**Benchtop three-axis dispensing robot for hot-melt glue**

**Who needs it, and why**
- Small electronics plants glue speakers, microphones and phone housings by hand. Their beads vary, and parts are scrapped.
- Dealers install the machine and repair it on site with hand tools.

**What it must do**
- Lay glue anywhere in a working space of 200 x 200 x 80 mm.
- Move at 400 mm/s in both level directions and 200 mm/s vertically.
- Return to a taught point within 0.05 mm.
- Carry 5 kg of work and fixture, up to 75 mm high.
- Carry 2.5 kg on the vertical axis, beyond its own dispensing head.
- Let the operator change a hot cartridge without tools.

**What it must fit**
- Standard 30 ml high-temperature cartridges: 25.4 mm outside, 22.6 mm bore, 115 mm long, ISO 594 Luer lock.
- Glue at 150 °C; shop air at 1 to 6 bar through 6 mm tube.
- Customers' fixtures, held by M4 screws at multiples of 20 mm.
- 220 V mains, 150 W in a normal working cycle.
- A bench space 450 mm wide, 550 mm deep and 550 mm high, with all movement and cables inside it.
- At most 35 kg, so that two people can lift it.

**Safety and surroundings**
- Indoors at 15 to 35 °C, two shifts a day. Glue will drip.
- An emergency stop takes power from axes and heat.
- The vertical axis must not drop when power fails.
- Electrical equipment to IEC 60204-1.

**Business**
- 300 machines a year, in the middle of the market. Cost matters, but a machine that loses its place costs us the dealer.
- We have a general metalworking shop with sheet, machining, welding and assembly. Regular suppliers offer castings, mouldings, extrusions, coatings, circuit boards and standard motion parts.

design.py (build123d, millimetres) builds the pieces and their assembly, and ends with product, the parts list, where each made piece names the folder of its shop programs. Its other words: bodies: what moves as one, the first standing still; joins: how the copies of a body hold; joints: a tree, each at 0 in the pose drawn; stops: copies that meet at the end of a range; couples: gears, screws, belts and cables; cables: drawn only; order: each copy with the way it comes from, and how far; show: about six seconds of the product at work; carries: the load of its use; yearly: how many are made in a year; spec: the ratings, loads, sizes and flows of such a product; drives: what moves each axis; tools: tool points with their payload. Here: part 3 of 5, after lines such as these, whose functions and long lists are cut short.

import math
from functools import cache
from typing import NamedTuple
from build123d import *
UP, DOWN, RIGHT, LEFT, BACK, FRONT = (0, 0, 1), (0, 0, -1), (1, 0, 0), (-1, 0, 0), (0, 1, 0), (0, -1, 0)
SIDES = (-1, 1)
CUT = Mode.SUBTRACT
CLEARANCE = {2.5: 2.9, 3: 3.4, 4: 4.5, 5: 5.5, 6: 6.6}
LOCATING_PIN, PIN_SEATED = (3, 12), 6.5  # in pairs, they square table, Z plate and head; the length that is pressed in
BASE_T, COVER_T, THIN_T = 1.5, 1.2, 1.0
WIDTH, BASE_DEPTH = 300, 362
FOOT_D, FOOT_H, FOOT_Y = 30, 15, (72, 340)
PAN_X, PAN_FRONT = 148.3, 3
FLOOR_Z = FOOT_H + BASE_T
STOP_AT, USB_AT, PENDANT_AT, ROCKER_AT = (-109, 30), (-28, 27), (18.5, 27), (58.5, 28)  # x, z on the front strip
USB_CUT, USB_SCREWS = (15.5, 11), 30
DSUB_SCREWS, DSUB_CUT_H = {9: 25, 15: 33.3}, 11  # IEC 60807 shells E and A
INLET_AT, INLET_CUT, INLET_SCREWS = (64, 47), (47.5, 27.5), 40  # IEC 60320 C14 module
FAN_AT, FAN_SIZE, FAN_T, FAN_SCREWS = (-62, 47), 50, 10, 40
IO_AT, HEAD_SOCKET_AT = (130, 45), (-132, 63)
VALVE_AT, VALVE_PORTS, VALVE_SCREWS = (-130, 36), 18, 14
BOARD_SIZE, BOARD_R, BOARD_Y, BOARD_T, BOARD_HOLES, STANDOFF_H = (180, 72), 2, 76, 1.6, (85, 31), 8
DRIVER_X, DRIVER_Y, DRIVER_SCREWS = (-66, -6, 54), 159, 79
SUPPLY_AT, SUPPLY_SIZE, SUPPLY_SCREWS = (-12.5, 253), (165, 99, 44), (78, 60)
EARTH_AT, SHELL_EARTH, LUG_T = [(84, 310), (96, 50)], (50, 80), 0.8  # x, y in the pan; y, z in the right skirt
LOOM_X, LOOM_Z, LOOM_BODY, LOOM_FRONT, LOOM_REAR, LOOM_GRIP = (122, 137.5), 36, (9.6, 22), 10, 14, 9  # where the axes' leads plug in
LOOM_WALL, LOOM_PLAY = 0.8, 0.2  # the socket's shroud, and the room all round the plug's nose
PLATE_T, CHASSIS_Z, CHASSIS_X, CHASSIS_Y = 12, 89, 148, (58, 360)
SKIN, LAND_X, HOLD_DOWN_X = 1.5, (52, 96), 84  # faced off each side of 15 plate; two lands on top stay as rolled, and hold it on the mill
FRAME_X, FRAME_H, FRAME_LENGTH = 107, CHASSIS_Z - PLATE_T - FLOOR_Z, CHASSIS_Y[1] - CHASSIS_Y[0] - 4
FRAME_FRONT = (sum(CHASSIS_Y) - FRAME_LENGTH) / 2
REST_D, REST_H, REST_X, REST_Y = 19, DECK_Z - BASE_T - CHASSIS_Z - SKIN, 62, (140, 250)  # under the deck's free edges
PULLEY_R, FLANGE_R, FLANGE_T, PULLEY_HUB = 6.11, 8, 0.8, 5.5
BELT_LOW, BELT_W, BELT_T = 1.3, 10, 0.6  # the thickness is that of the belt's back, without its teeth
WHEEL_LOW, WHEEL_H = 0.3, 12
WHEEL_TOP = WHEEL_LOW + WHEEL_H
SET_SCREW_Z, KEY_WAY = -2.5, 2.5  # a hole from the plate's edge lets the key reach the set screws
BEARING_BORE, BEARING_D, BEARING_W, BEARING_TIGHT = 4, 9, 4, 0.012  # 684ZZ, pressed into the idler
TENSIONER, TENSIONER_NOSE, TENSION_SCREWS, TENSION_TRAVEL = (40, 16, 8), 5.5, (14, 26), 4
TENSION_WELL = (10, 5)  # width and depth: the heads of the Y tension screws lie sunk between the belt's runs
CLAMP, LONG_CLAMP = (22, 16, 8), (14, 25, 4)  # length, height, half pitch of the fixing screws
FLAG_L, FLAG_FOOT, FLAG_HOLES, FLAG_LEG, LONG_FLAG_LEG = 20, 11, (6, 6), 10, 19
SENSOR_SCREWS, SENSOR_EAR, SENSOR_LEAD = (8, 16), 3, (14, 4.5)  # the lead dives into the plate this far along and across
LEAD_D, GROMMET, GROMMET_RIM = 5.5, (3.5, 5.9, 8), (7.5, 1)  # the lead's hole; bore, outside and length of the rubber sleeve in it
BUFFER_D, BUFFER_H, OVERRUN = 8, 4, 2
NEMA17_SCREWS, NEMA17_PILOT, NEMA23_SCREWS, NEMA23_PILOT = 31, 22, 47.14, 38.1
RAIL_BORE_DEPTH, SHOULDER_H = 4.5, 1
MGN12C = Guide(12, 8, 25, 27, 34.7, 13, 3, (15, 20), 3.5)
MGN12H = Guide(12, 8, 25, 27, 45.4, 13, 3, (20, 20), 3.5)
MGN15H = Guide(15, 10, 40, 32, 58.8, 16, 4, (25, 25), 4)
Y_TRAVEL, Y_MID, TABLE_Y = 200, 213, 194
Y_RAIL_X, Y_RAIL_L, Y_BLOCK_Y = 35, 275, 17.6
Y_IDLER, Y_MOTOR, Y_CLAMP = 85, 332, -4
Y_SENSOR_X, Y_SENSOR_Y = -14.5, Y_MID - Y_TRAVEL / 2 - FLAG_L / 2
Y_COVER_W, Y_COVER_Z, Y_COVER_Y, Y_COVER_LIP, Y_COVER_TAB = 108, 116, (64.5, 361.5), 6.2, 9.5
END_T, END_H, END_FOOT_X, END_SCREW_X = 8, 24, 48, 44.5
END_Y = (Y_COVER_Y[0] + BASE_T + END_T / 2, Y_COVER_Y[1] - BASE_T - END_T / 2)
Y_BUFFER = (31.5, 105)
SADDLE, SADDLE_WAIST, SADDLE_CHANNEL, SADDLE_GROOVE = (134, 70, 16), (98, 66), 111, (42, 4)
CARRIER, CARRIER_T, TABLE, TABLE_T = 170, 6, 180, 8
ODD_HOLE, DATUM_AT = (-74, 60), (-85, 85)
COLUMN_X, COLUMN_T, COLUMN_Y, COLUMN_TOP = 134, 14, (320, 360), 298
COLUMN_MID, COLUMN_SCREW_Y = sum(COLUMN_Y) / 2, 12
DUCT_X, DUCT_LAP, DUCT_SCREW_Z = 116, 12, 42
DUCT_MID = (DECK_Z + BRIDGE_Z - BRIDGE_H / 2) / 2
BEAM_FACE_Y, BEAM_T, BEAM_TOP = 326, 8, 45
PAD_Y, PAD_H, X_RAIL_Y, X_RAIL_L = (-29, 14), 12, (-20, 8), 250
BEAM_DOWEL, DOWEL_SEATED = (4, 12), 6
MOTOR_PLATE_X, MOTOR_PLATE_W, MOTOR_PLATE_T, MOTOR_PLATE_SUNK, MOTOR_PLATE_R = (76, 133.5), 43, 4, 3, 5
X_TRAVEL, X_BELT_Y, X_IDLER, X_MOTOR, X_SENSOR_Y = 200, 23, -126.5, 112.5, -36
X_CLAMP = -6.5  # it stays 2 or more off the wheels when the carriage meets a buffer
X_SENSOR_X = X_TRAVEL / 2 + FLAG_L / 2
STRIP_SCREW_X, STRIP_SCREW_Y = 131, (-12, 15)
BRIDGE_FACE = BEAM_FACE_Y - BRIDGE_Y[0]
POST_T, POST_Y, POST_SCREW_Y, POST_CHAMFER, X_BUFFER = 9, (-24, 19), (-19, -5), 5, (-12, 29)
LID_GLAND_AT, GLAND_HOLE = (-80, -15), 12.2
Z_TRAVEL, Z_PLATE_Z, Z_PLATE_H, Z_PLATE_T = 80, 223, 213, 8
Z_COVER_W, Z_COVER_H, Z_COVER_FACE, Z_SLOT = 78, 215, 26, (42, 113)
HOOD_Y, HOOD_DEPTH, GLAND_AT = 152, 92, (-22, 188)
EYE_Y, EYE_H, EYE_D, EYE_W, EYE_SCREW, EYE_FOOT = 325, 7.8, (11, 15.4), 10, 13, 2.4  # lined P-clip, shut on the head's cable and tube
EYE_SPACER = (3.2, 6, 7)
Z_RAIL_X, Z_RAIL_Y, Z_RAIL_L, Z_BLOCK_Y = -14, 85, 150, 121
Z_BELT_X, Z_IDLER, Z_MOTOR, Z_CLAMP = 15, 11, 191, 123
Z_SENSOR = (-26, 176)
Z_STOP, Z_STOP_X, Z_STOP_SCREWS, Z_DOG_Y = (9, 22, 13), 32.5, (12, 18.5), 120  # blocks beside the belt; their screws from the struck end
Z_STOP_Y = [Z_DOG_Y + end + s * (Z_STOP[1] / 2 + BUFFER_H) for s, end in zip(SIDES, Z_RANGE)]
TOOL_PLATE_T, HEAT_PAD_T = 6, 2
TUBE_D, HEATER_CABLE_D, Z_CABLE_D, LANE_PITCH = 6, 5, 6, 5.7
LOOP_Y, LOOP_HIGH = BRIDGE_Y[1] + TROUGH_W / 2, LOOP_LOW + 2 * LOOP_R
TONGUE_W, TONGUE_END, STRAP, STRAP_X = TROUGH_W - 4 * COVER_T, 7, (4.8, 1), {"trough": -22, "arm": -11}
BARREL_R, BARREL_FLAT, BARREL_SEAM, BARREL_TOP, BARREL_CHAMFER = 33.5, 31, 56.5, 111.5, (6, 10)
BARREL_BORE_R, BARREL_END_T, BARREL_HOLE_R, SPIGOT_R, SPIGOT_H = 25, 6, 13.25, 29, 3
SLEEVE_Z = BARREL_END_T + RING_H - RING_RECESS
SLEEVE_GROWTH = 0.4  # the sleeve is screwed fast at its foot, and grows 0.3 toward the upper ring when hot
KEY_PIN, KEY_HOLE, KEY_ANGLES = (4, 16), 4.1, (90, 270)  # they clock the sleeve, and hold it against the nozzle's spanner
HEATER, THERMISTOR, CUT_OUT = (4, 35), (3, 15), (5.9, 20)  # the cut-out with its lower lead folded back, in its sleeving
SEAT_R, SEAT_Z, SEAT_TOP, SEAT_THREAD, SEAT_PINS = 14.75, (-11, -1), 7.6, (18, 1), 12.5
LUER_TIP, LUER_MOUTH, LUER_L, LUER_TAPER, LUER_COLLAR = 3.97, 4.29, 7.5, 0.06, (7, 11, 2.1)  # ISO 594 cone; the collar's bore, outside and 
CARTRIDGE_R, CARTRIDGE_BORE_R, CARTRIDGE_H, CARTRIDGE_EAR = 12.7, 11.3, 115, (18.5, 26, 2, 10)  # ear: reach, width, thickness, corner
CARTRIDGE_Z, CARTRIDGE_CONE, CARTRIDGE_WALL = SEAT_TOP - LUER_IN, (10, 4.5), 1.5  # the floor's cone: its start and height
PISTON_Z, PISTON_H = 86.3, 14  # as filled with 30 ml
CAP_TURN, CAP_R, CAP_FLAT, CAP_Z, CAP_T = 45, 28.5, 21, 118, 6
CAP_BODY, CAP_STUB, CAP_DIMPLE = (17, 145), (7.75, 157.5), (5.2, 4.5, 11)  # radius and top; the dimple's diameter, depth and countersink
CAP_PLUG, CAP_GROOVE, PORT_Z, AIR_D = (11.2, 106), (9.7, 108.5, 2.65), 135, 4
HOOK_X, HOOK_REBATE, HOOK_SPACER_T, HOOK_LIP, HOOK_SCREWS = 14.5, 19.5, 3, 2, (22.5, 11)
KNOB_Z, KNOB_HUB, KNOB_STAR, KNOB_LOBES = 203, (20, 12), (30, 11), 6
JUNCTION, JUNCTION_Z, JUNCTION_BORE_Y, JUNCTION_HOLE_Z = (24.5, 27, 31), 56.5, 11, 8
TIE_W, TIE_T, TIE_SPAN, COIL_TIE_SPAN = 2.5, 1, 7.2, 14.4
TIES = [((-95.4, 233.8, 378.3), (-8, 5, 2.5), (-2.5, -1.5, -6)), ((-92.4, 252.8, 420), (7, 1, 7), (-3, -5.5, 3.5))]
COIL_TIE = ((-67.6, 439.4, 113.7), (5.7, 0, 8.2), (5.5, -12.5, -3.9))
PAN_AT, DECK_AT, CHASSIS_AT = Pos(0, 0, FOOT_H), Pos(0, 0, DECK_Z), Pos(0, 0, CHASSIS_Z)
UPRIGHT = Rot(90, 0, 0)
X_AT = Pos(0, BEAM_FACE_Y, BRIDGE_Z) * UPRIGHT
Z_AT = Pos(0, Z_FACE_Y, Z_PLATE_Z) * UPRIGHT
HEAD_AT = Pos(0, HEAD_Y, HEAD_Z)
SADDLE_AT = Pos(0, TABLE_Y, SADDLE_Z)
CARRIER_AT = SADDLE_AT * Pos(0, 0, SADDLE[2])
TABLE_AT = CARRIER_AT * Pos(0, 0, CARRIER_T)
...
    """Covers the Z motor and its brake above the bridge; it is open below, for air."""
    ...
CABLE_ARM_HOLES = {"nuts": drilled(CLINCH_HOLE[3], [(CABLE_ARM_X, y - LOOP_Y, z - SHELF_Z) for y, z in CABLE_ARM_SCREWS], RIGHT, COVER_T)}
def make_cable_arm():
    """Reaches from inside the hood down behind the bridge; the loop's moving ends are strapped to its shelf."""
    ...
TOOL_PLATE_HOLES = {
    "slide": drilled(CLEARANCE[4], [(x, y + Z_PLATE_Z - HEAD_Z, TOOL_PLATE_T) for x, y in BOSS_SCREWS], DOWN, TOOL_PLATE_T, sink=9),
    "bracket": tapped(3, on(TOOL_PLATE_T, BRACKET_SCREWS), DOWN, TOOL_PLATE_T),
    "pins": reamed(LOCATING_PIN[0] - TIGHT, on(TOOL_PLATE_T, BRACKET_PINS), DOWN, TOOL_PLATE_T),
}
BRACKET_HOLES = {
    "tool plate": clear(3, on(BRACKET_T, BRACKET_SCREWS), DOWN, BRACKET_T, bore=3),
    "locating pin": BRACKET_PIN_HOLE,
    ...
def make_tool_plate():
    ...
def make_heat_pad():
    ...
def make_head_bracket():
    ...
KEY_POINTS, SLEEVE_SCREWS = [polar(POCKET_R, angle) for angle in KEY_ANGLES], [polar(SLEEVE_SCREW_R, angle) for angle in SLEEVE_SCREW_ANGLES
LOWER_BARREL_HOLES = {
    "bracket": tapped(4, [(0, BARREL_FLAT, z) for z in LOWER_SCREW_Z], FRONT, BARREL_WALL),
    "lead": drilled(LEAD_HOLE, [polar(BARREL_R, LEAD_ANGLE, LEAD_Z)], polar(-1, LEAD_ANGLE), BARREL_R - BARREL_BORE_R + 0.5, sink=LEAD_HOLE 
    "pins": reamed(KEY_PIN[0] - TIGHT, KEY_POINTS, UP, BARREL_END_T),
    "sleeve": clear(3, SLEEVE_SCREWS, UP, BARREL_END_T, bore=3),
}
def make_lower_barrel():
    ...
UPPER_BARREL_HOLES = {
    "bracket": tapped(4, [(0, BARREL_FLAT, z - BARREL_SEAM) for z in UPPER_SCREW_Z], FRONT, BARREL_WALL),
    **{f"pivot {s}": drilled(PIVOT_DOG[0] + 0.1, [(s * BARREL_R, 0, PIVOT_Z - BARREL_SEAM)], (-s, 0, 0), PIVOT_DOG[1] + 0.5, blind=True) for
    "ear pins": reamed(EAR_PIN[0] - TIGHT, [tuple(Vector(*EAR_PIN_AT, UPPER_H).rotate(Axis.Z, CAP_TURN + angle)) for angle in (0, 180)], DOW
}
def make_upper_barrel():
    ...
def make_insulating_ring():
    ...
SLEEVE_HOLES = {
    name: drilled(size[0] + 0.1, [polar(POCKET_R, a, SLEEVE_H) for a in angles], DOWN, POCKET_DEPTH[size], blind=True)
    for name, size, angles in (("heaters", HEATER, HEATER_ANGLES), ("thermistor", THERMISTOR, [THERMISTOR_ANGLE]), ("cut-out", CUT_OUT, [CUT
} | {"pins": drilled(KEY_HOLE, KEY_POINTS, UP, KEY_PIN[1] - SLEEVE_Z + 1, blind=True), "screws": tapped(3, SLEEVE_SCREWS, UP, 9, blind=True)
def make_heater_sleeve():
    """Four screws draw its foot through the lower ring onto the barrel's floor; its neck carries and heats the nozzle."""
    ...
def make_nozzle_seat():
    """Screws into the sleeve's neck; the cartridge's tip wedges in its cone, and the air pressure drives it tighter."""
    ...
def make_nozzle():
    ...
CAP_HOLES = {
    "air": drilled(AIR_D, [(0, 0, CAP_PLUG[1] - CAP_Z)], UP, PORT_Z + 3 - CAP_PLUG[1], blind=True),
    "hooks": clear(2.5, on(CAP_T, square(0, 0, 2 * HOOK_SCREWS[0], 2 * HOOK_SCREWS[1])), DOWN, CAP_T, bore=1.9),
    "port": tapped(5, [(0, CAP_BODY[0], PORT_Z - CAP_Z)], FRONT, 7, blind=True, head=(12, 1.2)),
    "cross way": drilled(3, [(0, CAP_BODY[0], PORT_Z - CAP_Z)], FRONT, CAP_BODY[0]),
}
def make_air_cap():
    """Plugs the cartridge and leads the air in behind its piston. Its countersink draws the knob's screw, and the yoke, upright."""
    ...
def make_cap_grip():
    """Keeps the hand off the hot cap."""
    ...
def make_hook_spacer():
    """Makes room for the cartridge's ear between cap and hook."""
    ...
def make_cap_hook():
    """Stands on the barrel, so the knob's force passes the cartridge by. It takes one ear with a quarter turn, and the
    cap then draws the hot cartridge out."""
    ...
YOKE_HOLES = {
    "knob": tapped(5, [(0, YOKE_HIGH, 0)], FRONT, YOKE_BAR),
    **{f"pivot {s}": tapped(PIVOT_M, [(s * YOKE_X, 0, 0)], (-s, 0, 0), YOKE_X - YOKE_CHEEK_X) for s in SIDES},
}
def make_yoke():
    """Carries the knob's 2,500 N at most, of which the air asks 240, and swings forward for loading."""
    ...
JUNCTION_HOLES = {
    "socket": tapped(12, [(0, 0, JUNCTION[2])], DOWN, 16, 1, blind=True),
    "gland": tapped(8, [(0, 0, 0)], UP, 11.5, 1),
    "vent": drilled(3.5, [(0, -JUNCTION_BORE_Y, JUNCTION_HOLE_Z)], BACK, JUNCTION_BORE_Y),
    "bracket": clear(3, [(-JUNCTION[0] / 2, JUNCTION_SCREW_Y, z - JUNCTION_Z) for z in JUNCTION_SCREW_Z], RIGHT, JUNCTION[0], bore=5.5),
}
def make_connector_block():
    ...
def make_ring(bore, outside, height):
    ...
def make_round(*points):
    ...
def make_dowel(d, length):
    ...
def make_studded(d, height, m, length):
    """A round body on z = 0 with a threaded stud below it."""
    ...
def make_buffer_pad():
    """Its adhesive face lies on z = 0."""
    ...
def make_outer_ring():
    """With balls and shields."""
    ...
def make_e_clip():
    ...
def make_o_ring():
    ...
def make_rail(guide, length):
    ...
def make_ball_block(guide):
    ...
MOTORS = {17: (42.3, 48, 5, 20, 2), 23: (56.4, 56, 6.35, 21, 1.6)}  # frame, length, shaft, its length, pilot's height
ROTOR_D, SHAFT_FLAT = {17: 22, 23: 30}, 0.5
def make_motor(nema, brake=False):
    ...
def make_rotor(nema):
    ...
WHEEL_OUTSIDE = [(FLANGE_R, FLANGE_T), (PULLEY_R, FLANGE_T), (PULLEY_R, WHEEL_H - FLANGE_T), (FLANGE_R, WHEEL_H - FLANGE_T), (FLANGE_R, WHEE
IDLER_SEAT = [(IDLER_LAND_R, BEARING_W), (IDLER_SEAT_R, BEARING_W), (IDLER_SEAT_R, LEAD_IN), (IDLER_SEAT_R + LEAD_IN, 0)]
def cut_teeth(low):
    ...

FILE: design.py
@cache
def make_pulley(bore):
    low = WHEEL_LOW - PULLEY_HUB
    with BuildPart() as pulley:
        turned([(bore / 2, low), (FLANGE_R, low), *[(r, z + WHEEL_LOW) for r, z in WHEEL_OUTSIDE], (bore / 2, WHEEL_TOP)])
        cut_teeth(WHEEL_LOW)
        cut_holes({way: tapped(3, [(way[0] * FLANGE_R, way[1] * FLANGE_R, SET_SCREW_Z)], (-way[0], -way[1], 0), FLANGE_R - 1) for way in (RIGHT, BACK)})
    return pulley.part


@cache
def make_idler():
    with BuildPart() as idler:
        turned([(FLANGE_R, 0), *WHEEL_OUTSIDE, *[(r, WHEEL_H - z) for r, z in IDLER_SEAT[::-1]], *IDLER_SEAT])
        cut_teeth(0)
    return idler.part


@cache
def make_belt(centres):
    """Only its back is drawn; the teeth lie in the grooves of wheels and clamp."""
    with BuildPart() as belt:
        with BuildSketch(Plane.XY.offset(BELT_LOW)):
            with Locations((centres / 2, 0)):
                SlotCenterToCenter(centres, 2 * (PULLEY_R + BELT_T))
                SlotCenterToCenter(centres, 2 * PULLEY_R, mode=CUT)
        extrude(amount=BELT_W)
    return belt.part


SENSOR_HOLES = clear(3, [(u, 0, SENSOR_EAR) for u in SENSOR_SCREWS], DOWN, SENSOR_EAR)


@cache
def make_sensor():
    with BuildPart() as sensor:
        block((-3, 3), across(12), (0, 11))
        block((-3, 3), across(5), (4, 11), CUT)
        block((3, 20), across(10), (0, SENSOR_EAR))
        cut_holes({"screws": SENSOR_HOLES})
    return sensor.part


@cache
def make_push_button(latching=False):
    with BuildPart() as button:
        turned([(0, -22), (7.3, -22), (7.3, -12), (8, -12), (8, 0), (9.6, 0), (9.6, 0.6), (8.4, 1.7), (7, 1.7), (7, 0.6), (6.6, 0.6), (6.6, 1.6), (0, 1.8)])
        if latching:
            turned([(5, 0.6), (6.2, 0.6), (6.2, 2), (5, 2)], CUT)
        for s in SIDES:
            block((s * 2.5, s * 3), across(3), (-27, -22))
    return button.part


@cache
def make_stop_body():
    with BuildPart() as body:
        turned([(0, -26), (7.6, -26), (7.6, -12), (8, -12), (8, 0), (9.5, 0), (9.5, 4), (7, 5), (7, 8), (0, 8)])
        for s in SIDES:
            block((s * 2.5, s * 3), across(3), (-31, -26))
    return body.part


@cache
def make_stop_head():
    with BuildPart() as head:
        turned([(0, 8), (10, 8), (11.8, 9.5), (11.8, 14), (10.6, 15.6), (6, 16.4), (0, 16.6)])
        with BuildSketch(Plane.XY.offset(8)):
            with PolarLocations(12.3, 18):
                Circle(0.9)
        extrude(amount=9, mode=CUT)
    return head.part


@cache
def make_usb_socket():
    with BuildPart() as socket:
        with BuildSketch():
            SlotOverall(USB_SCREWS + 8, 11.6)
        extrude(amount=-6)
        block(across(19), across(11), (-26, -6))
        block(across(12.5), across(5.2), (-9, 0), CUT)
        block(across(11), (0.3, 2.1), (-9, -0.5))
        for s in SIDES:
            rod(3, (-6, 0), (s * USB_SCREWS / 2, 0), CUT)
    return socket.part


def d_outline(width, height):
    with BuildSketch() as outline:
        Trapezoid(width, height, 80, rotation=180)
        fillet(outline.vertices(), 0.3 * height)
    return outline.sketch


@cache
def make_dsub_shell(pins):
    pitch = DSUB_SCREWS[pins]
    with BuildPart() as shell:
        with BuildSketch():
            RectangleRounded(pitch + 6, 12.5, 1)
        extrude(amount=-1)
        extrude(d_outline(pitch - 7.5, 8.2), amount=6)
        for s in SIDES:
            rod(5.5, (-5, -1), (s * pitch / 2, 0))
            rod(3, (-5, 0), (s * pitch / 2, 0), CUT)
        extrude(d_outline(pitch - 8.7, 7.2), amount=6, both=True, mode=CUT)
    return shell.part


@cache
def make_dsub_insert(pins):
    with BuildPart() as insert:
        extrude(d_outline(DSUB_SCREWS[pins] - 8.7, 7.2), amount=6, both=True)
        with BuildSketch(Plane.XY.offset(6)):
            for row, count in ((1, (pins + 1) // 2), (-1, pins // 2)):
                with Locations((0, 1.42 * row)), GridLocations(2.77, 0, count, 1):
                    Circle(0.55)
        extrude(amount=-4, mode=CUT)
    return insert.part


@cache
def make_rocker():
    with BuildPart() as rocker:
        block(across(21), across(15), (0, 2))
        block(across(19), across(12.7), (-11, 0))
        block(across(7.8), across(4.8), (-17, -11))
        with BuildSketch(Plane.XZ):
            Polygon((-8.3, 2), (8.3, 2), (8.3, 5), (0, 3.1), (-8.3, 3.1), align=None)
        extrude(amount=5, both=True)
    return rocker.part


@cache
def make_inlet():
    with BuildPart() as inlet:
        with BuildSketch():
            RectangleRounded(INLET_CUT[0] + 4, INLET_SCREWS + 9, 6)
        extrude(amount=3)
        block(across(INLET_CUT[0] - 0.4), across(INLET_CUT[1] - 0.4), (-34, 0))
        block((-22, -5), across(23), (-13, 3), CUT)
        for x, y in ((-15, -7), (-15, 7), (-11, 0)):
            block((x - 2, x + 2), (y - 1, y + 1), (-13, 1))
        block((-2, 7), across(22), (3, 3.6))  # fuse drawer
        block((11, 21), across(17), (3, 6))  # switch
        for s in SIDES:
            rod(CLEARANCE[3], (0, 3), (0, s * INLET_SCREWS / 2), CUT)
    return inlet.part


@cache
def make_fan():
    with BuildPart() as fan:
        with BuildSketch():
            RectangleRounded(FAN_SIZE, FAN_SIZE, 4)
            Circle(FAN_SIZE / 2 - 1.5, mode=CUT)
            with GridLocations(FAN_SCREWS, FAN_SCREWS, 2, 2):
                Circle(CLEARANCE[3] / 2, mode=CUT)
        extrude(amount=FAN_T)
        rod(22, (0, FAN_T - 1))
        with PolarLocations(0, 2, angular_range=180):
            Box(FAN_SIZE - 2, 2.5, 1.5, align=(Align.CENTER, Align.CENTER, Align.MIN))
        with PolarLocations(16, 7), Locations((0, 0, 5.5)):
            Box(12, 9, 0.8, rotation=(35, 0, 0))
    return fan.part


@cache
def make_supply():
    x, y, z = SUPPLY_SIZE
    with BuildPart() as supply:
        block((-x / 2, x / 2 - 13), across(y), (0, z))
        block((x / 2 - 13, x / 2), across(y), (0, 4))
        block((x / 2 - 12, x / 2), (-25, 43), (4, 17.5))  # terminals
        with BuildSketch(Plane.XY.offset(z)):
            with Locations((-6, 0)), GridLocations(11, 44, 12, 2):
                SlotOverall(34, 4, rotation=90)
        extrude(amount=-1, mode=CUT)
        for at in square(0, 0, *SUPPLY_SCREWS):
            rod(3, (0, 5), at, CUT)
    return supply.part


DRIVER_HOLES = clear(3, [(0, s * DRIVER_SCREWS / 2, 2) for s in SIDES], DOWN, 2)


@cache
def make_driver():
    with BuildPart() as driver:
        block(across(55), across(86), (0, 2))
        block((-27.5, 18), across(70), (2, 20))
        cut_holes({"screws": DRIVER_HOLES})
    return driver.part


@cache
def make_driver_plugs():
    with BuildPart() as plugs:
        block((18, 27), across(66), (2, 8))
        for ys in ((-33, -15), (-2, 9), (12, 33)):
            block((18, 27), ys, (8, 17))
    return plugs.part


@cache
def make_valve():
    with BuildPart() as valve:
        block(across(22), across(32), (-18, 0))
        block(across(20), across(26), (-42, -18))  # coil
        for s in SIDES:
            rod(10, (0, 12), (0, s * VALVE_PORTS / 2))
            rod(6, (3, 12), (0, s * VALVE_PORTS / 2), CUT)
            rod(3, (-6, 0), (s * VALVE_SCREWS / 2, 0), CUT)
    return valve.part


@cache
def make_earth_lug():
    with BuildPart() as lug:
        rod(8, (0, LUG_T))
        block((-14, 0), across(4), (0, LUG_T))
        block((-14, -8), across(4), (0, 4))
        rod(4.3, (0, LUG_T), mode=CUT)
    return lug.part


@cache
def make_round_socket():
    with BuildPart() as socket:
        turned([(0, -11), (4, -11), (4, -7), (6, -7), (6, 0), (7.5, 0), (7.5, 2), (6, 2), (6, 8), (4.6, 8), (4.6, 2), (0, 2)])
    return socket.part


PLUG_TOP = 35


@cache
def make_round_plug():
    with BuildPart() as plug:
        turned([(0, 3), (4.5, 3), (4.5, 8), (6, 8), (6, 3), (7.7, 3), (7.7, 8.5), (6.2, 9.5), (6.2, 25), (4.6, 27.5), (4.6, PLUG_TOP), (2.7, PLUG_TOP), (2.7, 28), (0, 28)])
        with BuildSketch(Plane.XY.offset(3)):
            with PolarLocations(7.9, 24):
                Circle(0.45)
        extrude(amount=5.5, mode=CUT)
        for s in SIDES:  # cable clamp
            block((s * 3, s * 6.8), across(3.5), (29, PLUG_TOP - 1))
        with BuildSketch(Plane.XZ):  # its two screws
            with Locations(*[(s * 5.2, PLUG_TOP - 3.5) for s in SIDES]):
                Circle(1.5)
        extrude(amount=3)
    return plug.part


@cache
def make_loom_socket():
    """Snaps into its plate from the front."""
    width, height = LOOM_BODY
    with BuildPart() as socket:
        block(across(width), across(height), (-LOOM_REAR, LOOM_FRONT))
        block(across(width), across(height + 5), (0, 1.5))
        block(across(4), across(height + 1.2), (-BASE_T - 2, -BASE_T))
        block(across(width - 2 * LOOM_WALL), across(height - 2 * LOOM_WALL), (1, LOOM_FRONT), CUT)
    return socket.part


@cache
def make_loom_plug():
    width, height = LOOM_BODY
    with BuildPart() as plug:
        block(across(width - 2 * (LOOM_WALL + LOOM_PLAY)), across(height - 2 * (LOOM_WALL + LOOM_PLAY)), (1.2, LOOM_FRONT))
        block(across(width), across(height), (LOOM_FRONT, LOOM_FRONT + LOOM_GRIP))
        block(across(4), (height / 2, height / 2 + 2), (LOOM_FRONT - 4, LOOM_FRONT + 6))  # latch
    return plug.part


@cache
def make_grommet():
    (bore, outside, length), (rim, t) = GROMMET, GROMMET_RIM
    with BuildPart() as grommet:
        turned([(bore / 2, -length), (outside / 2, -length), (outside / 2, 0), (rim / 2, 0), (rim / 2, t), (bore / 2, t)])
    return grommet.part


@cache
def make_small_gland():
    with BuildPart() as gland:
        hexagon(10.5, (0, 3.5))
        turned([(0, -6), (4, -6), (4, 3.5), (4.6, 3.5), (4.6, 5.5), (3.6, 7), (0, 7)])
        rod(5.2, (-6, 7), mode=CUT)
    return gland.part


@cache
def make_gland():
    with BuildPart() as gland:
        hexagon(15, (0, 3.5))
        turned([(0, -8), (6, -8), (6, 5.5), (8.35, 5.5), (8.35, 16), (7.9, 17.2), (6, 22), (0, 22)])
        rod(6.4, (-8, 22), mode=CUT)
    return gland.part


@cache
def make_air_fitting():
    with BuildPart() as fitting:
        hexagon(10, (0, 8))
        turned([(0, -4), (2.5, -4), (2.5, 8), (4.8, 8), (4.8, 15), (0, 15)])
        rod(3, (-4, 15), mode=CUT)
        rod(6, (4, 15), mode=CUT)
        rod(7.2, (10, 15), mode=CUT)
        rod(8, (10, 12), mode=CUT)
    return fitting.part


def make_release_collar():
    return make_round((3, 10), (4, 10), (4, 12), (3.6, 12), (3.6, 16), (6, 16), (6, 18), (5.3, 18.7), (3, 18.7))


EYE_HOLES = clear(3, [(-EYE_SCREW, 0, EYE_FOOT)], DOWN, EYE_FOOT)


@cache
def make_cable_eye():
    with BuildPart() as eye:
        with BuildSketch(Plane.XZ):
            Rectangle(EYE_SCREW + EYE_W / 2, EYE_FOOT, align=(Align.MAX, Align.MIN))
            with Locations((0, EYE_H)):
                Circle(EYE_D[1] / 2)
                Circle(EYE_D[0] / 2, mode=CUT)
        extrude(amount=EYE_W / 2, both=True)
        cut_holes({"screw": EYE_HOLES})
    return eye.part


@cache
def make_cable_tie(span=TIE_SPAN):
    with BuildPart() as tie:
        with BuildSketch():
            SlotCenterToCenter(span, TUBE_D + 2 * TIE_T)
            with Locations((span / 2 + TUBE_D / 2 + 2, 0)):
                Rectangle(4, 4)
            SlotCenterToCenter(span, TUBE_D, mode=CUT)
        extrude(amount=TIE_W / 2, both=True)
    return tie.part


@cache
def make_strap():
    """A cable tie, drawn tight round a tongue and the three lines on it."""
    (width, t), height = STRAP, COVER_T + TUBE_D
    with BuildPart() as strap:
        with BuildSketch(Plane.YZ):
            with Locations((0, height / 2)):
                RectangleRounded(TONGUE_W, height + 2 * t, t)
                Rectangle(TONGUE_W - 2 * t, height, mode=CUT)
            with Locations((0, -t - 2)):
                Rectangle(6, 4)
        extrude(amount=width / 2, both=True)
    return strap.part


@cache
def make_knob():
    hub, star = KNOB_HUB, KNOB_STAR
    with BuildPart() as knob:
        rod(hub[0], (0, hub[1]))
        with BuildSketch(Plane.XY.offset(hub[1])) as lobes:
            Circle(star[0] / 2)
            with PolarLocations(star[0] / 2 + 1.5, KNOB_LOBES, start_angle=180 / KNOB_LOBES):
                Circle(5, mode=CUT)
            fillet(lobes.vertices(), 2)
        extrude(amount=star[1])
        fillet(knob.edges().group_by(Axis.Z)[-1], 1.5)
        rod(5, (0, 10), mode=CUT)
    return knob.part


KNOB_STUD = KNOB_Z - CAP_STUB[1] + CAP_DIMPLE[1]
CARTRIDGE_FLOOR = CARTRIDGE_CONE[0] + CARTRIDGE_WALL


def make_knob_screw():
    return make_round((0, 0), (1.8, 0), (2.5, 0.7), (2.5, KNOB_STUD + 10), (0, KNOB_STUD + 10))

@cache
def make_cartridge():
    """From the end of its tip; the thread in its collar is left out."""
    ear, width, thickness, corner = CARTRIDGE_EAR
    (bore, collar, back), (start, rise) = LUER_COLLAR, CARTRIDGE_CONE
    with BuildPart() as cartridge:
        with BuildSketch(Plane.XY.offset(CARTRIDGE_H)):
            RectangleRounded(2 * ear, width, corner)
        extrude(amount=-thickness)
        turned([(0, 0), (LUER_TIP / 2, 0), ((LUER_TIP + LUER_TAPER * LUER_L) / 2, LUER_L), (bore / 2, LUER_L), (bore / 2, back), (collar / 2, back),
                (collar / 2, start), (CARTRIDGE_R, start + rise), (CARTRIDGE_R, CARTRIDGE_H), (0, CARTRIDGE_H)])
        turned([(0, 0), (1.1, 0), (1.1, CARTRIDGE_FLOOR), (collar / 2, CARTRIDGE_FLOOR), (CARTRIDGE_BORE_R, CARTRIDGE_FLOOR + rise), (CARTRIDGE_BORE_R, CARTRIDGE_H), (0, CARTRIDGE_H)], CUT)
    return cartridge.part


def make_piston():
    r, nose, rise = CARTRIDGE_BORE_R, LUER_COLLAR[1] / 2, CARTRIDGE_CONE[1]
    return make_round((0, 0), (nose, 0), (r, rise), (r, PISTON_H), (r - 1, PISTON_H), (r - 1, rise + 1), (nose - 0.5, CARTRIDGE_WALL), (0, CARTRIDGE_WALL))


def make_probe(size):
    return make_round((0, 0), (size[0] / 2, 0), (size[0] / 2, size[1]), (0, size[1]))


# ---------------------------------------------------------------- places

def facing(point, way, x_dir=None):
    return Location(Plane(point, x_dir=x_dir, z_dir=way))


def on_strip(at):
    return facing((at[0], PAN_FRONT, at[1]), FRONT, RIGHT)


def on_rear(at, x_dir=LEFT):
    return facing((at[0], BASE_DEPTH, at[1]), BACK, x_dir)


INSIDE, FLIP, QUARTER = Pos(0, 0, -BASE_T), Rot(180, 0, 0), Rot(0, 0, 90)
CLOCKWISE, HALF = Rot(0, 0, -90), Rot(0, 0, 180)
FRAME_AT = [facing((s * FRAME_X - PLATE_T / 2, 0, FLOOR_Z), RIGHT, BACK) for s in SIDES]
COLUMN_AT = {s: facing((s * (COLUMN_X + COLUMN_T / 2), COLUMN_MID, CHASSIS_Z), RIGHT, BACK) for s in SIDES}
DUCT_AT = {s: Pos(s * DUCT_X, COLUMN_MID, DUCT_MID) * Rot(0, 90 - 90 * s, 0) for s in SIDES}
Y_END_AT = [CHASSIS_AT * Pos(0, y, 0) * UPRIGHT for y in END_Y]
X_END_AT = {s: X_AT * Pos(s * STRIP_SCREW_X, 0, PAD_H) for s in SIDES}
Y_COVER_AT, STRIP_AT, LID_AT = Pos(0, 0, Y_COVER_Z), X_AT * Pos(0, 0, BRIDGE_FACE), X_AT * Pos(0, 0, BRIDGE_BACK)
BOARD_AT = PAN_AT * Pos(0, BOARD_Y, STANDOFF_H)
DRIVER_AT = [Pos(x, DRIVER_Y, FLOOR_Z) for x in DRIVER_X]
SOCKET_PLATE_AT = {s: facing((0, FRAME_FRONT - BASE_T, LOOM_Z), FRONT, (s, 0, 0)) for s in SIDES}
LOOM_AT = dict(zip(("Y", "Z", "X", "X sensors"), [facing((s * x, FRAME_FRONT - BASE_T, LOOM_Z), FRONT, RIGHT) for s in SIDES for x in LOOM_X]))
EARTH_POST_AT = {"rear": Pos(*EARTH_AT[0], FLOOR_Z), "front": Pos(*EARTH_AT[1], FLOOR_Z), "shell": facing((WIDTH / 2 - BASE_T, *SHELL_EARTH), LEFT, BACK)}
LUG_TURNS = {"rear": (0, 90), "front": (90,), "shell": (0,)}
LUG_AT = [at * Pos(0, 0, k * LUG_T) * Rot(0, 0, turn) for name, at in EARTH_POST_AT.items() for k, turn in enumerate(LUG_TURNS[name])]
BUTTON_AT = [DECK_AT * facing(p, tuple(-v for v in SLOPE_IN), RIGHT) for p in SHELL_HOLES["buttons"].at]

WHEEL_AT = {"Y": CHASSIS_AT * Pos(0, Y_MOTOR, 0), "X": X_AT * Pos(X_MOTOR, X_BELT_Y, 0), "Z": Z_AT * Pos(Z_BELT_X, Z_MOTOR, 0)}
IDLER_AT = {"Y": CHASSIS_AT * Pos(0, Y_IDLER, 0) * QUARTER, "X": X_AT * Pos(X_IDLER, X_BELT_Y, 0), "Z": Z_AT * Pos(Z_BELT_X, Z_IDLER, 0) * QUARTER}
BELT_CENTRES = {"Y": Y_MOTOR - Y_IDLER, "X": X_MOTOR - X_IDLER, "Z": Z_MOTOR - Z_IDLER}
AXIS_PLATE_T, AXIS_MOTOR = {"Y": PLATE_T, "X": BEAM_T, "Z": Z_PLATE_T}, {"Y": 23, "X": 17, "Z": 17}
MOTOR_AT = {a: WHEEL_AT[a] * Pos(0, 0, MOTOR_POCKET[2] - MOTOR_PLATE_T if a == "X" else -AXIS_PLATE_T[a]) for a in "YXZ"}
MOTOR_PLATE_AT = X_AT * Pos(0, 0, MOTOR_POCKET[2])
TENSIONER_AT = {a: IDLER_AT[a] * Pos(0, 0, -AXIS_PLATE_T[a]) for a in "YX"}
BEARING_AT = [IDLER_AT[a] * Pos(0, 0, z) for a in "YXZ" for z in (WHEEL_LOW, WHEEL_TOP - BEARING_W)]
CLAMP_AT = {"Y": CHASSIS_AT * Pos(0, TABLE_Y + Y_CLAMP, 0) * CLOCKWISE, "X": X_AT * Pos(X_CLAMP, X_BELT_Y, 0), "Z": Z_AT * Pos(Z_BELT_X, Z_CLAMP, 0) * CLOCKWISE}
JAW_AT = {a: CLAMP_AT[a] * facing((0, JAW_SEAT, 0), BACK, LEFT) for a in "YXZ"}
FLAG_AT = {"Y": SADDLE_AT * Pos(Y_SENSOR_X, 0, SADDLE_GROOVE[1]) * CLOCKWISE, "X": CARRIAGE_AT * Pos(0, X_SENSOR_Y, 0) * HALF, "Z": Z_SLIDE_AT * Pos(Z_SENSOR[0], Z_FLAG_Y, 0) * CLOCKWISE}
SENSOR_AT = {"Y": [CHASSIS_AT * Pos(Y_SENSOR_X, Y_SENSOR_Y, 0) * CLOCKWISE], "X": [X_AT * Pos(s * X_SENSOR_X, X_SENSOR_Y, 0) * Rot(0, 0, 90 - 90 * s) for s in SIDES], "Z": [Z_AT * Pos(*Z_SENSOR, 0) * QUARTER]}
RAIL_AT = {"Y": [CHASSIS_AT * Pos(s * Y_RAIL_X, Y_MID, -SHOULDER_H) * QUARTER for s in SIDES], "X": [X_AT * Pos(0, y, PAD_H) for y in X_RAIL_Y], "Z": [Z_AT * Pos(Z_RAIL_X, Z_RAIL_Y, -SHOULDER_H) * QUARTER]}
RAILS = {"Y": (MGN12C, Y_RAIL_L), "X": (MGN12H, X_RAIL_L), "Z": (MGN15H, Z_RAIL_L)}
Z_STOP_AT = [Z_AT * Pos(Z_STOP_X, y, 0) * Rot(0, 0, 90 - 90 * s) for s, y in zip(SIDES, Z_STOP_Y)]
Z_DOG_AT = Z_SLIDE_AT * Pos(Z_STOP_X, Z_DOG_Y - Z_STOP[1] / 2, 0) * Rot(0, 180, 0)
BUFFER_PAD_AT = [
    *[at * facing((Y_BUFFER[0], Y_BUFFER[1] - CHASSIS_Z, s * END_T / 2), (0, 0, s), RIGHT) for at, s in zip(Y_END_AT, SIDES)],
    *[X_END_AT[s] * facing((-s * POST_T / 2, X_BUFFER[0], X_BUFFER[1] - PAD_H), (-s, 0, 0), BACK) for s in SIDES]]
BUFFER_AT = [at * Z_STOP_HOLES["buffer"].seats()[0] for at in Z_STOP_AT]
GLAND_PLACE = {"hood": Z_AT * Pos(*GLAND_AT, -HOOD_DEPTH) * FLIP, "lid": LID_AT * Pos(*LID_GLAND_AT, 0) * FLIP}
EYE_AT = Pos(0, EYE_Y, Z_PLATE_Z + Z_COVER_H + EYE_SPACER[2])
TROUGH_AT, CABLE_ARM_AT = Pos(0, LOOP_Y, TROUGH_Z), Pos(0, LOOP_Y, SHELF_Z)
STRAP_AT = [TROUGH_AT * Pos(STRAP_X["trough"], 0, 0), CABLE_ARM_AT * Pos(STRAP_X["arm"], 0, 0)]
UPPER_BARREL_AT, SLEEVE_AT = HEAD_AT * Pos(0, 0, BARREL_SEAM), HEAD_AT * Pos(0, 0, SLEEVE_Z)
CARTRIDGE_AT = HEAD_AT * Pos(0, 0, CARTRIDGE_Z) * Rot(0, 0, CAP_TURN)
FITTING_AT = CAP_AT * CAP_HOLES["port"].seats()[0]
SOCKET_AT = [JUNCTION_AT * Pos(0, 0, JUNCTION[2]), on_rear(HEAD_SOCKET_AT)]
*TIE_AT, COIL_TIE_AT = [facing(at, run, Vector(way).project_to_plane(Plane((0, 0, 0), z_dir=run))) for at, run, way in (*TIES, COIL_TIE)]
POCKET_AT = {name: [SLEEVE_AT * Pos(x, y, z - holes.depth) for x, y, z in holes.at] for name, holes in SLEEVE_HOLES.items()}


def seated(at, holes, lift=0.0):
    return [at * seat for seat in holes.seats(lift)]


def behind(at, holes, gap=0.0):
    return [at * seat * Pos(0, 0, gap) for seat in holes.exits()]


def tension_seats(axis, lift):
    if axis == "Y":
        return [CHASSIS_AT * Pos(*p, lift - TENSION_WELL[1]) for p in Y_TENSION_SLOTS]
    return [TENSIONER_AT[axis] * Pos(u, 0, -TENSIONER[2] - lift) * FLIP for u in TENSION_SCREWS]


def set_screw_seats(axis):
    r = MOTORS[AXIS_MOTOR[axis]][2] / 2 + 4
    return [WHEEL_AT[axis] * facing((r - SHAFT_FLAT, 0, SET_SCREW_Z), RIGHT), WHEEL_AT[axis] * facing((0, r, SET_SCREW_Z), BACK)]


CARRIER_OF = {"Y": "frame", "X": "frame", "Z": "carriage"}
PANEL_ON = {"hood": "carriage", "lid": "frame"}
MOVED_BY = {"Y": "table", "X": "carriage", "Z": "head"}

# Each set of fasteners: the piece, the body that carries it, and its places. Set screws, pivot screws, studs and the
# screws of motors, guides, clamps and moving bodies go in with medium thread locker.
FIXINGS = {
    "frame screws": ("Cap screw M5x20", "frame", seated(CHASSIS_AT, CHASSIS_HOLES["frames"])),
    "pan screws": ("Cap screw M5x10", "frame", seated(PAN_AT, PAN_HOLES["frames"])),
    "column screws": ("Cap screw M6x25", "frame", behind(CHASSIS_AT, CHASSIS_HOLES["columns"])),
    **{f"socket plate screws {s}": ("Button screw M3x5", "frame", seated(SOCKET_PLATE_AT[s], SOCKET_PLATE_HOLES["screws"])) for s in SIDES},
    "skirt nuts": ("Clinch nut M4", "frame", behind(PAN_AT, PAN_HOLES["left"]) + behind(PAN_AT, PAN_HOLES["right"])),
    "skirt screws": ("Button screw M4x8", "frame", seated(DECK_AT, SHELL_HOLES["left"]) + seated(DECK_AT, SHELL_HOLES["right"])),
    "standoffs": ("Standoff M3x8", "frame", [PAN_AT * Pos(*p) for p in PAN_HOLES["standoffs"].at]),
    "board screws": ("Button screw M3x5", "frame", [BOARD_AT * Pos(*p, BOARD_T) for p in BOARD_SCREWS]),
    "driver nuts": ("Clinch nut M3", "frame", behind(PAN_AT, PAN_HOLES["drivers"])),
    "driver screws": ("Button screw M3x5", "frame", [p for at in DRIVER_AT for p in seated(at, DRIVER_HOLES)]),
    "supply screws": ("Button screw M3x5", "frame", seated(PAN_AT, PAN_HOLES["supply"])),
    "usb screws": ("Button screw M3x5", "frame", seated(PAN_AT, PAN_HOLES["usb"])),
    "valve screws": ("Button screw M3x5", "frame", seated(PAN_AT, PAN_HOLES["valve"])),
    "jack screws": ("Jack screw", "frame", seated(PAN_AT, PAN_HOLES["pendant"]) + seated(PAN_AT, PAN_HOLES["io"])),
    "inlet screws": ("Button screw M3x8", "frame", seated(PAN_AT, PAN_HOLES["inlet"], 3)),
    "inlet nuts": ("Clinch nut M3", "frame", behind(PAN_AT, PAN_HOLES["inlet"])),
    "fan screws": ("Button screw M3x16", "frame", seated(PAN_AT, PAN_HOLES["fan"])),
    "fan nuts": ("Lock nut M3", "frame", behind(PAN_AT, PAN_HOLES["fan"], FAN_T)),
    **{f"{name} earth washer": ("Lock washer M4", "frame", [at * Pos(0, 0, len(LUG_TURNS[name]) * LUG_T)]) for name, at in EARTH_POST_AT.items()},
    **{f"{name} earth nut": ("Nut M4", "frame", [at * Pos(0, 0, len(LUG_TURNS[name]) * LUG_T + 0.8)]) for name, at in EARTH_POST_AT.items()},
    "stop nut": ("Panel nut M16", "frame", [on_strip(STOP_AT) * INSIDE * FLIP]),
    "button nuts": ("Panel nut M16", "frame", [at * INSIDE * FLIP for at in BUTTON_AT]),
    "socket nut": ("Panel nut M12", "frame", [SOCKET_AT[1] * INSIDE * FLIP]),
    "Y motor screws": ("Cap screw M4x12", "frame", [MOTOR_AT["Y"] * Pos(*p, -5) * FLIP for p in square(0, 0, NEMA23_SCREWS, NEMA23_SCREWS)]),
    "X motor screws": ("Countersunk screw M3x8", "frame", seated(MOTOR_PLATE_AT, MOTOR_PLATE_HOLES["motor"])),
    "motor plate screws": ("Cap screw M3x8", "frame", behind(MOTOR_PLATE_AT, MOTOR_PLATE_HOLES["beam"])),
    "Z motor screws": ("Cap screw M3x12", "carriage", [Z_AT * Pos(*p, 0) for p in Z_MOTOR_SCREWS]),
    **{f"{a} set screws": ("Set screw M3x4", f"{a} rotor", set_screw_seats(a)) for a in "YXZ"},
    **{f"{a} rail screws": (f"Cap screw M3x{RAILS[a][0].rail_h}", CARRIER_OF[a], [at * Pos(u, 0, RAILS[a][0].rail_h - RAIL_BORE_DEPTH) for at in RAIL_AT[a] for u in rail_screws(*RAILS[a])]) for a in "YXZ"},
    **{f"{a} sensor screws": ("Cap screw M3x8", CARRIER_OF[a], [p for at in SENSOR_AT[a] for p in seated(at, SENSOR_HOLES)]) for a in "YXZ"},
    **{f"{a} grommets": ("Grommet", CARRIER_OF[a], seated(at, holes))
       for a, at, holes in (("Y", CHASSIS_AT, CHASSIS_HOLES["lead"]), ("X", X_AT, BEAM_HOLES["leads"]), ("Z", Z_AT, Z_PLATE_HOLES["lead"]))},
    **{f"{a} tension washers": ("Washer M4", "frame", tension_seats(a, 0)) for a in "YX"},
    **{f"{a} tension screws": ("Cap screw M4x16", "frame", tension_seats(a, 0.8)) for a in "YX"},
    **{f"{a} jaw screws": ("Cap screw M2.5x8", MOVED_BY[a], seated(JAW_AT[a], JAW_HOLES["screws"])) for a in "YXZ"},
    **{f"{a} flag screws": ("Button screw M3x5", MOVED_BY[a], seated(FLAG_AT[a], FLAG_HOLE_SET["screws"])) for a in "YXZ"},
    "Y block screws": ("Cap screw M3x8", "table", seated(SADDLE_AT, SADDLE_HOLES["blocks"])),
    "Y clamp screws": ("Cap screw M3x10", "table", seated(SADDLE_AT, SADDLE_HOLES["clamp"])),
    "Y end screws": ("Cap screw M4x20", "frame", behind(CHASSIS_AT, CHASSIS_HOLES["ends"])),
    "Y cover end screws": ("Button screw M3x8", "frame", seated(Y_COVER_AT, Y_COVER_HOLES["front"]) + seated(Y_COVER_AT, Y_COVER_HOLES["rear"])),
    "Y cover side screws": ("Button screw M4x8", "frame", seated(Y_COVER_AT, Y_COVER_HOLES["left"]) + seated(Y_COVER_AT, Y_COVER_HOLES["right"])),
    "table pins": ("Locating pin", "table", seated(SADDLE_AT, SADDLE_HOLES["pins"], -PIN_SEATED)),
    "table screws": ("Cap screw M4x8", "table", seated(TABLE_AT, TABLE_HOLES["carrier"])),
    "table bolts": ("Cap screw M5x16", "table", seated(TABLE_AT, TABLE_HOLES["saddle"])),
    **{f"beam screws {s}": ("Cap screw M6x20", "frame", seated(COLUMN_AT[s], column_holes(s)["beam"])) for s in SIDES},
    "duct screws": ("Button screw M3x8", "frame", [p for s in SIDES for p in seated(DUCT_AT[s], DUCT_HOLES["screws"])]),
    "X end screws": ("Cap screw M3x25", "frame", [p for s in SIDES for p in seated(X_END_AT[s], X_END_HOLES["beam"])]),
    "X block screws": ("Cap screw M3x8", "carriage", seated(CARRIAGE_AT, CARRIAGE_HOLES["blocks"]) + seated(CARRIAGE_AT, CARRIAGE_HOLES["blocks in arm"])),
    "X clamp screws": ("Cap screw M3x10", "carriage", seated(CARRIAGE_AT, CARRIAGE_HOLES["clamp"])),
    "housing screws": ("Button screw M3x8", "frame", seated(X_AT, HOUSING_HOLES["beam"])),
    "lid nuts": ("Clinch nut M3", "frame", [p for s in SIDES for p in behind(LID_AT, LID_HOLES[f"nuts {s}"])]),
    "lid screws": ("Button screw M3x5", "frame", [p for s in SIDES for p in seated(X_AT, HOUSING_HOLES[f"lid {s}"])]),
    "strip screws": ("Button screw M3x8", "frame", seated(STRIP_AT, STRIP_HOLES["screws"])),
    "trough nuts": ("Clinch nut M3", "frame", behind(LID_AT, LID_HOLES["trough"])),
    "trough screws": ("Button screw M3x5", "frame", seated(TROUGH_AT, TROUGH_HOLES["screws"])),
    "Z plate pins": ("Locating pin", "carriage", seated(CARRIAGE_AT, CARRIAGE_HOLES["pins"], -PIN_SEATED)),
    "Z stop screws": ("Cap screw M3x10", "carriage", seated(Z_AT, Z_PLATE_HOLES["stops"])),
    "Z plate screws": ("Cap screw M4x12", "carriage", seated(Z_AT, Z_PLATE_HOLES["carriage"])),
    "Z housing screws": ("Button screw M3x8", "carriage", [p for s in SIDES for p in seated(Z_AT, Z_COVER_HOLES[s])]),
    "hood screws": ("Button screw M3x8", "carriage", [p for s in SIDES for p in seated(Z_AT, HOOD_HOLES[s])]),
    **{f"{name} gland nut": ("Gland nut", body, [GLAND_PLACE[name] * Pos(0, 0, -COVER_T) * FLIP]) for name, body in PANEL_ON.items()},
    "eye nut": ("Clinch nut M3", "carriage", behind(Z_AT, HOOD_HOLES["eye"])),
    "eye spacer": ("Spacer", "carriage", seated(Z_AT, HOOD_HOLES["eye"])),
    "eye screw": ("Button screw M3x16", "carriage", seated(EYE_AT, EYE_HOLES)),
    "arm nuts": ("Clinch nut M3", "carriage", behind(CABLE_ARM_AT, CABLE_ARM_HOLES["nuts"])),
    "arm screws": ("Button screw M3x5", "carriage", seated(Z_AT, HOOD_HOLES["arm"])),
    "Z dog screws": ("Cap screw M3x10", "head", seated(Z_SLIDE_AT, Z_SLIDE_HOLES["stop"])),
    "Z block screws": ("Cap screw M3x8", "head", seated(Z_SLIDE_AT, Z_SLIDE_HOLES["block"])),
    "Z clamp screws": ("Cap screw M3x10", "head", seated(Z_SLIDE_AT, Z_SLIDE_HOLES["clamp"])),
    "tool plate screws": ("Countersunk screw M4x16", "head", seated(TOOL_PLATE_AT, TOOL_PLATE_HOLES["slide"])),
    "bracket pins": ("Locating pin", "head", seated(TOOL_PLATE_AT, TOOL_PLATE_HOLES["pins"], -TOOL_PLATE_T)),
    "sleeve screws": ("Cap screw M3x16", "head", seated(HEAD_AT, LOWER_BARREL_HOLES["sleeve"])),
    "ear pins": ("Ear pin", "head", seated(UPPER_BARREL_AT, UPPER_BARREL_HOLES["ear pins"], -BARREL_END_T)),
    "bracket screws": ("Cap screw M3x12", "head", seated(BRACKET_AT, BRACKET_HOLES["tool plate"])),
    "barrel screws": ("Cap screw M4x10", "head", seated(BRACKET_AT, BRACKET_HOLES["lower barrel"]) + seated(BRACKET_AT, BRACKET_HOLES["upper barrel"])),
    "junction screws": ("Cap screw M3x25", "head", seated(JUNCTION_AT, JUNCTION_HOLES["bracket"])),
    "hook screws": ("Cap screw M2.5x10", "head", seated(CAP_AT, CAP_HOLES["hooks"])),
    "pivot screws": ("Pivot screw", "yoke", [p for s in SIDES for p in seated(YOKE_AT, YOKE_HOLES[f"pivot {s}"])]),
}


def places(piece):
    return [at for name, _, spots in FIXINGS.values() if name == piece for at in spots]


def copies(group):
    """The names of one set's copies."""
    piece, first = FIXINGS[group][0], 1
    for key, (name, _, spots) in FIXINGS.items():
        if key == group:
            return [f"{piece}-{first + k}" for k in range(len(spots))]
        first += len(spots) * (name == piece)


def point(at, *offset):
    return [round(v, 3) for v in (at * Pos(*(offset or (0, 0, 0)))).position]


def heading(at, *way):
    return [round(v, 4) for v in Vector(point(at, *(way or UP))) - Vector(point(at))]


if __name__ == "__main__":
    assembly = Compound(children=[
        CHASSIS_AT * make_chassis(),  # Chassis-1
        *[at * make_side_frame() for at in FRAME_AT],  # Side frame
        *[SOCKET_PLATE_AT[s] * make_socket_plate() for s in SIDES],  # Socket plate
        *[at * make_loom_socket() for at in LOOM_AT.values()],  # Loom socket
        *[at * make_loom_plug() for at in LOOM_AT.values()],  # Loom plug
        PAN_AT * make_pan(),  # Pan-1
        DECK_AT * make_shell(),  # Shell-1
        *[at * make_studded(FOOT_D, FOOT_H, 6, 12) for at in seated(PAN_AT, PAN_HOLES["feet"])],  # Foot

        *[CHASSIS_AT * Pos(s * REST_X, y, SKIN) * FLIP * make_round((0, 0), (0, -REST_H), (8, -REST_H), (REST_D / 2, 0)) for s in SIDES for y in REST_Y],  # Deck rest
        BOARD_AT * make_motion_board(),  # Motion board-1
        Pos(*SUPPLY_AT, FLOOR_Z) * make_supply(),  # Power supply-1
        *[at * make_driver() for at in DRIVER_AT],  # Stepper driver
        *[at * make_driver_plugs() for at in DRIVER_AT],  # Driver terminals
        on_rear(INLET_AT) * make_inlet(),  # Mains inlet-1
        on_rear(FAN_AT) * INSIDE * FLIP * make_fan(),  # Fan-1
        on_rear(VALVE_AT) * INSIDE * make_valve(),  # Air valve-1
        *[at * INSIDE * make_probe((4, 10)) for at in EARTH_POST_AT.values()],  # Earth stud
        *[at * make_earth_lug() for at in LUG_AT],  # Earth lug
        BUTTON_AT[0] * make_push_button(latching=True),  # Latching button-1
        *[at * make_push_button() for at in BUTTON_AT[1:]],  # Push button
        on_strip(STOP_AT) * make_stop_body(),  # Stop switch-1
        on_strip(STOP_AT) * make_stop_head(),  # Stop mushroom-1
        on_strip(USB_AT) * INSIDE * make_usb_socket(),  # USB socket-1
        on_strip(PENDANT_AT) * INSIDE * make_dsub_shell(9),  # Pendant socket-1
        on_strip(PENDANT_AT) * INSIDE * make_dsub_insert(9),  # Pendant socket insert-1
        on_rear(IO_AT, UP) * INSIDE * make_dsub_shell(15),  # IO socket-1
        on_rear(IO_AT, UP) * INSIDE * make_dsub_insert(15),  # IO socket insert-1
        on_strip(ROCKER_AT) * make_rocker(),  # Mode switch-1
        *[at * make_round_socket() for at in SOCKET_AT],  # Heater socket
        *[at * make_round_plug() for at in SOCKET_AT],  # Heater plug

        MOTOR_AT["Y"] * CLOCKWISE * make_motor(23),  # Motor 57-1
        MOTOR_AT["Y"] * make_rotor(23),  # Rotor 57-1
        MOTOR_AT["X"] * make_motor(17),  # Motor 42-1
        MOTOR_AT["X"] * make_rotor(17),  # Rotor 42-1
        MOTOR_PLATE_AT * make_motor_plate(),  # Motor plate-1
        MOTOR_AT["Z"] * make_motor(17, brake=True),  # Brake motor 42-1
        MOTOR_AT["Z"] * make_rotor(17),  # Brake rotor 42-1
        WHEEL_AT["Y"] * make_pulley(MOTORS[23][2]),  # Pulley 57-1
        *[WHEEL_AT[a] * make_pulley(MOTORS[17][2]) for a in "XZ"],  # Pulley 42
        *[IDLER_AT[a] * Pos(0, 0, WHEEL_LOW) * make_idler() for a in "YXZ"],  # Idler
        *[at * make_ring(BEARING_BORE, 5.6, BEARING_W) for at in BEARING_AT],  # Bearing inner ring
        *[at * make_outer_ring() for at in BEARING_AT],  # Bearing outer ring
        *[IDLER_AT[a] * Pos(0, 0, WHEEL_LOW + BEARING_W) * make_bearing_spacer() for a in "YXZ"],  # Bearing spacer
        IDLER_AT["Y"] * make_idler_pin("Y"),  # Y idler pin-1
        IDLER_AT["X"] * make_idler_pin("X"),  # X idler pin-1
        IDLER_AT["Z"] * make_idler_pin("Z"),  # Z idler pin-1
        *[IDLER_AT[a] * Pos(0, 0, WHEEL_TOP) * HALF * make_e_clip() for a in "YXZ"],  # Circlip
        TENSIONER_AT["Y"] * make_tension_block(slotted=False),  # Tapped tension block-1
        TENSIONER_AT["X"] * make_tension_block(),  # Tension block-1
        IDLER_AT["Y"] * make_belt(BELT_CENTRES["Y"]),  # Y belt-1
        IDLER_AT["X"] * make_belt(BELT_CENTRES["X"]),  # X belt-1
        IDLER_AT["Z"] * make_belt(BELT_CENTRES["Z"]),  # Z belt-1
        *[CLAMP_AT[a] * make_belt_clamp() for a in "YZ"],  # Belt clamp
        CLAMP_AT["X"] * make_belt_clamp(LONG_CLAMP),  # Long belt clamp-1
        *[JAW_AT[a] * make_belt_jaw() for a in "YXZ"],  # Belt jaw
        *[FLAG_AT[a] * make_flag() for a in "YZ"],  # Flag
        FLAG_AT["X"] * make_flag(LONG_FLAG_LEG),  # Long flag-1
        *[at * make_sensor() for a in "YXZ" for at in SENSOR_AT[a]],  # Home sensor
        *[at * make_buffer_pad() for at in BUFFER_PAD_AT],  # Buffer pad
        *[at * make_studded(BUFFER_D, BUFFER_H, 3, 6) for at in BUFFER_AT],  # Buffer
        *[at * make_rail(*RAILS["Y"]) for at in RAIL_AT["Y"]],  # Y rail
        *[at * make_rail(*RAILS["X"]) for at in RAIL_AT["X"]],  # X rail
        RAIL_AT["Z"][0] * make_rail(*RAILS["Z"]),  # Z rail-1
        *[SADDLE_AT * Pos(*p, -MGN12C.height) * QUARTER * make_ball_block(MGN12C) for p in Y_BLOCKS],  # Y ball block
        *[at * make_ball_block(MGN12H) for at in RAIL_AT["X"]],  # X ball block
        RAIL_AT["Z"][0] * Pos(Z_BLOCK_Y - Z_RAIL_Y, 0, 0) * make_ball_block(MGN15H),  # Z ball block-1

        *[at * make_y_end_block() for at in Y_END_AT],  # Y end block
        Y_COVER_AT * make_y_cover(),  # Y cover-1
        SADDLE_AT * make_saddle(),  # Saddle-1
        CARRIER_AT * make_table_carrier(),  # Table carrier-1
        TABLE_AT * make_fixture_plate(),  # Fixture plate-1
        TABLE_AT * Pos(*DATUM_AT, TABLE_T) * make_datum_pin(),  # Datum pin-1

        COLUMN_AT[-1] * make_column(-1),  # Left column-1
        COLUMN_AT[1] * make_column(1),  # Right column-1
        *[at * make_dowel(5, 16) for at in seated(CHASSIS_AT, CHASSIS_HOLES["dowels"], -8)],  # Column dowel
        *[at * make_dowel(*BEAM_DOWEL) for s in SIDES for at in seated(X_AT, BEAM_HOLES[f"dowel {s}"], -DOWEL_SEATED)],  # Beam dowel
        *[DUCT_AT[s] * make_column_duct() for s in SIDES],  # Column duct
        X_AT * make_beam(),  # Beam-1
        *[X_END_AT[s] * make_x_end_block() for s in SIDES],  # X end block
        X_AT * make_bridge_housing(),  # Bridge housing-1
        LID_AT * make_bridge_lid(),  # Bridge lid-1
        STRIP_AT * make_front_strip(),  # Front strip-1
        CARRIAGE_AT * make_x_carriage(),  # X carriage-1

        Z_AT * make_z_plate(),  # Z plate-1
        Z_AT * make_z_housing(),  # Z housing-1
        Z_AT * make_motor_hood(),  # Motor hood-1
        *[at * make_gland() for at in GLAND_PLACE.values()],  # Cable gland
        EYE_AT * make_cable_eye(),  # Cable eye-1
        TROUGH_AT * make_cable_trough(),  # Cable trough-1
        CABLE_ARM_AT * make_cable_arm(),  # Cable arm-1
        *[at * make_strap() for at in STRAP_AT],  # Loop strap
        Z_SLIDE_AT * make_z_slide(),  # Z slide-1
        *[at * make_z_stop_block() for at in (*Z_STOP_AT, Z_DOG_AT)],  # Z stop block
        TOOL_PLATE_AT * make_tool_plate(),  # Tool plate-1
        HEAT_PAD_AT * make_heat_pad(),  # Heat pad-1

        BRACKET_AT * make_head_bracket(),  # Head bracket-1
        HEAD_AT * make_lower_barrel(),  # Lower barrel-1
        UPPER_BARREL_AT * make_upper_barrel(),  # Upper barrel-1
        HEAD_AT * Pos(0, 0, BARREL_END_T) * make_insulating_ring(),  # Insulating ring-1
        HEAD_AT * Pos(0, 0, BARREL_TOP - BARREL_END_T - SLEEVE_GROWTH) * FLIP * make_insulating_ring(),  # Insulating ring-2
        *[HEAD_AT * Pos(*p) * make_dowel(*KEY_PIN) for p in KEY_POINTS],  # Sleeve pin
        SLEEVE_AT * make_heater_sleeve(),  # Heater sleeve-1
        *[at * make_probe(HEATER) for at in POCKET_AT["heaters"]],  # Heater
        POCKET_AT["thermistor"][0] * make_probe(THERMISTOR),  # Thermistor-1
        POCKET_AT["cut-out"][0] * make_probe(CUT_OUT),  # Thermal fuse-1
        HEAD_AT * make_nozzle_seat(),  # Nozzle seat-1
        HEAD_AT * Pos(0, 0, SEAT_Z[0]) * make_nozzle(),  # Nozzle-1
        CARTRIDGE_AT * make_cartridge(),  # Cartridge-1
        CARTRIDGE_AT * Pos(0, 0, PISTON_Z) * make_piston(),  # Cartridge piston-1
        CAP_AT * make_air_cap(),  # Air cap-1
        CAP_AT * make_cap_grip(),  # Cap grip-1
        *[CAP_AT * Rot(0, 0, angle) * make_hook_spacer() for angle in (0, 180)],  # Hook spacer
        *[CAP_AT * Pos(0, 0, -HOOK_SPACER_T) * Rot(0, 0, angle) * make_cap_hook() for angle in (0, 180)],  # Cap hook
        HEAD_AT * Pos(0, 0, CAP_GROOVE[1] + CAP_GROOVE[2] / 2) * make_o_ring(),  # Cap seal-1
        FITTING_AT * make_air_fitting(),  # Air fitting-1
        FITTING_AT * make_release_collar(),  # Release collar-1
        YOKE_AT * make_yoke(),  # Yoke-1
        HEAD_AT * Pos(0, 0, KNOB_Z) * make_knob(),  # Knob-1
        HEAD_AT * Pos(0, 0, KNOB_Z - KNOB_STUD) * make_knob_screw(),  # Knob screw-1
        JUNCTION_AT * make_connector_block(),  # Connector block-1
        JUNCTION_AT * FLIP * make_small_gland(),  # Lead gland-1
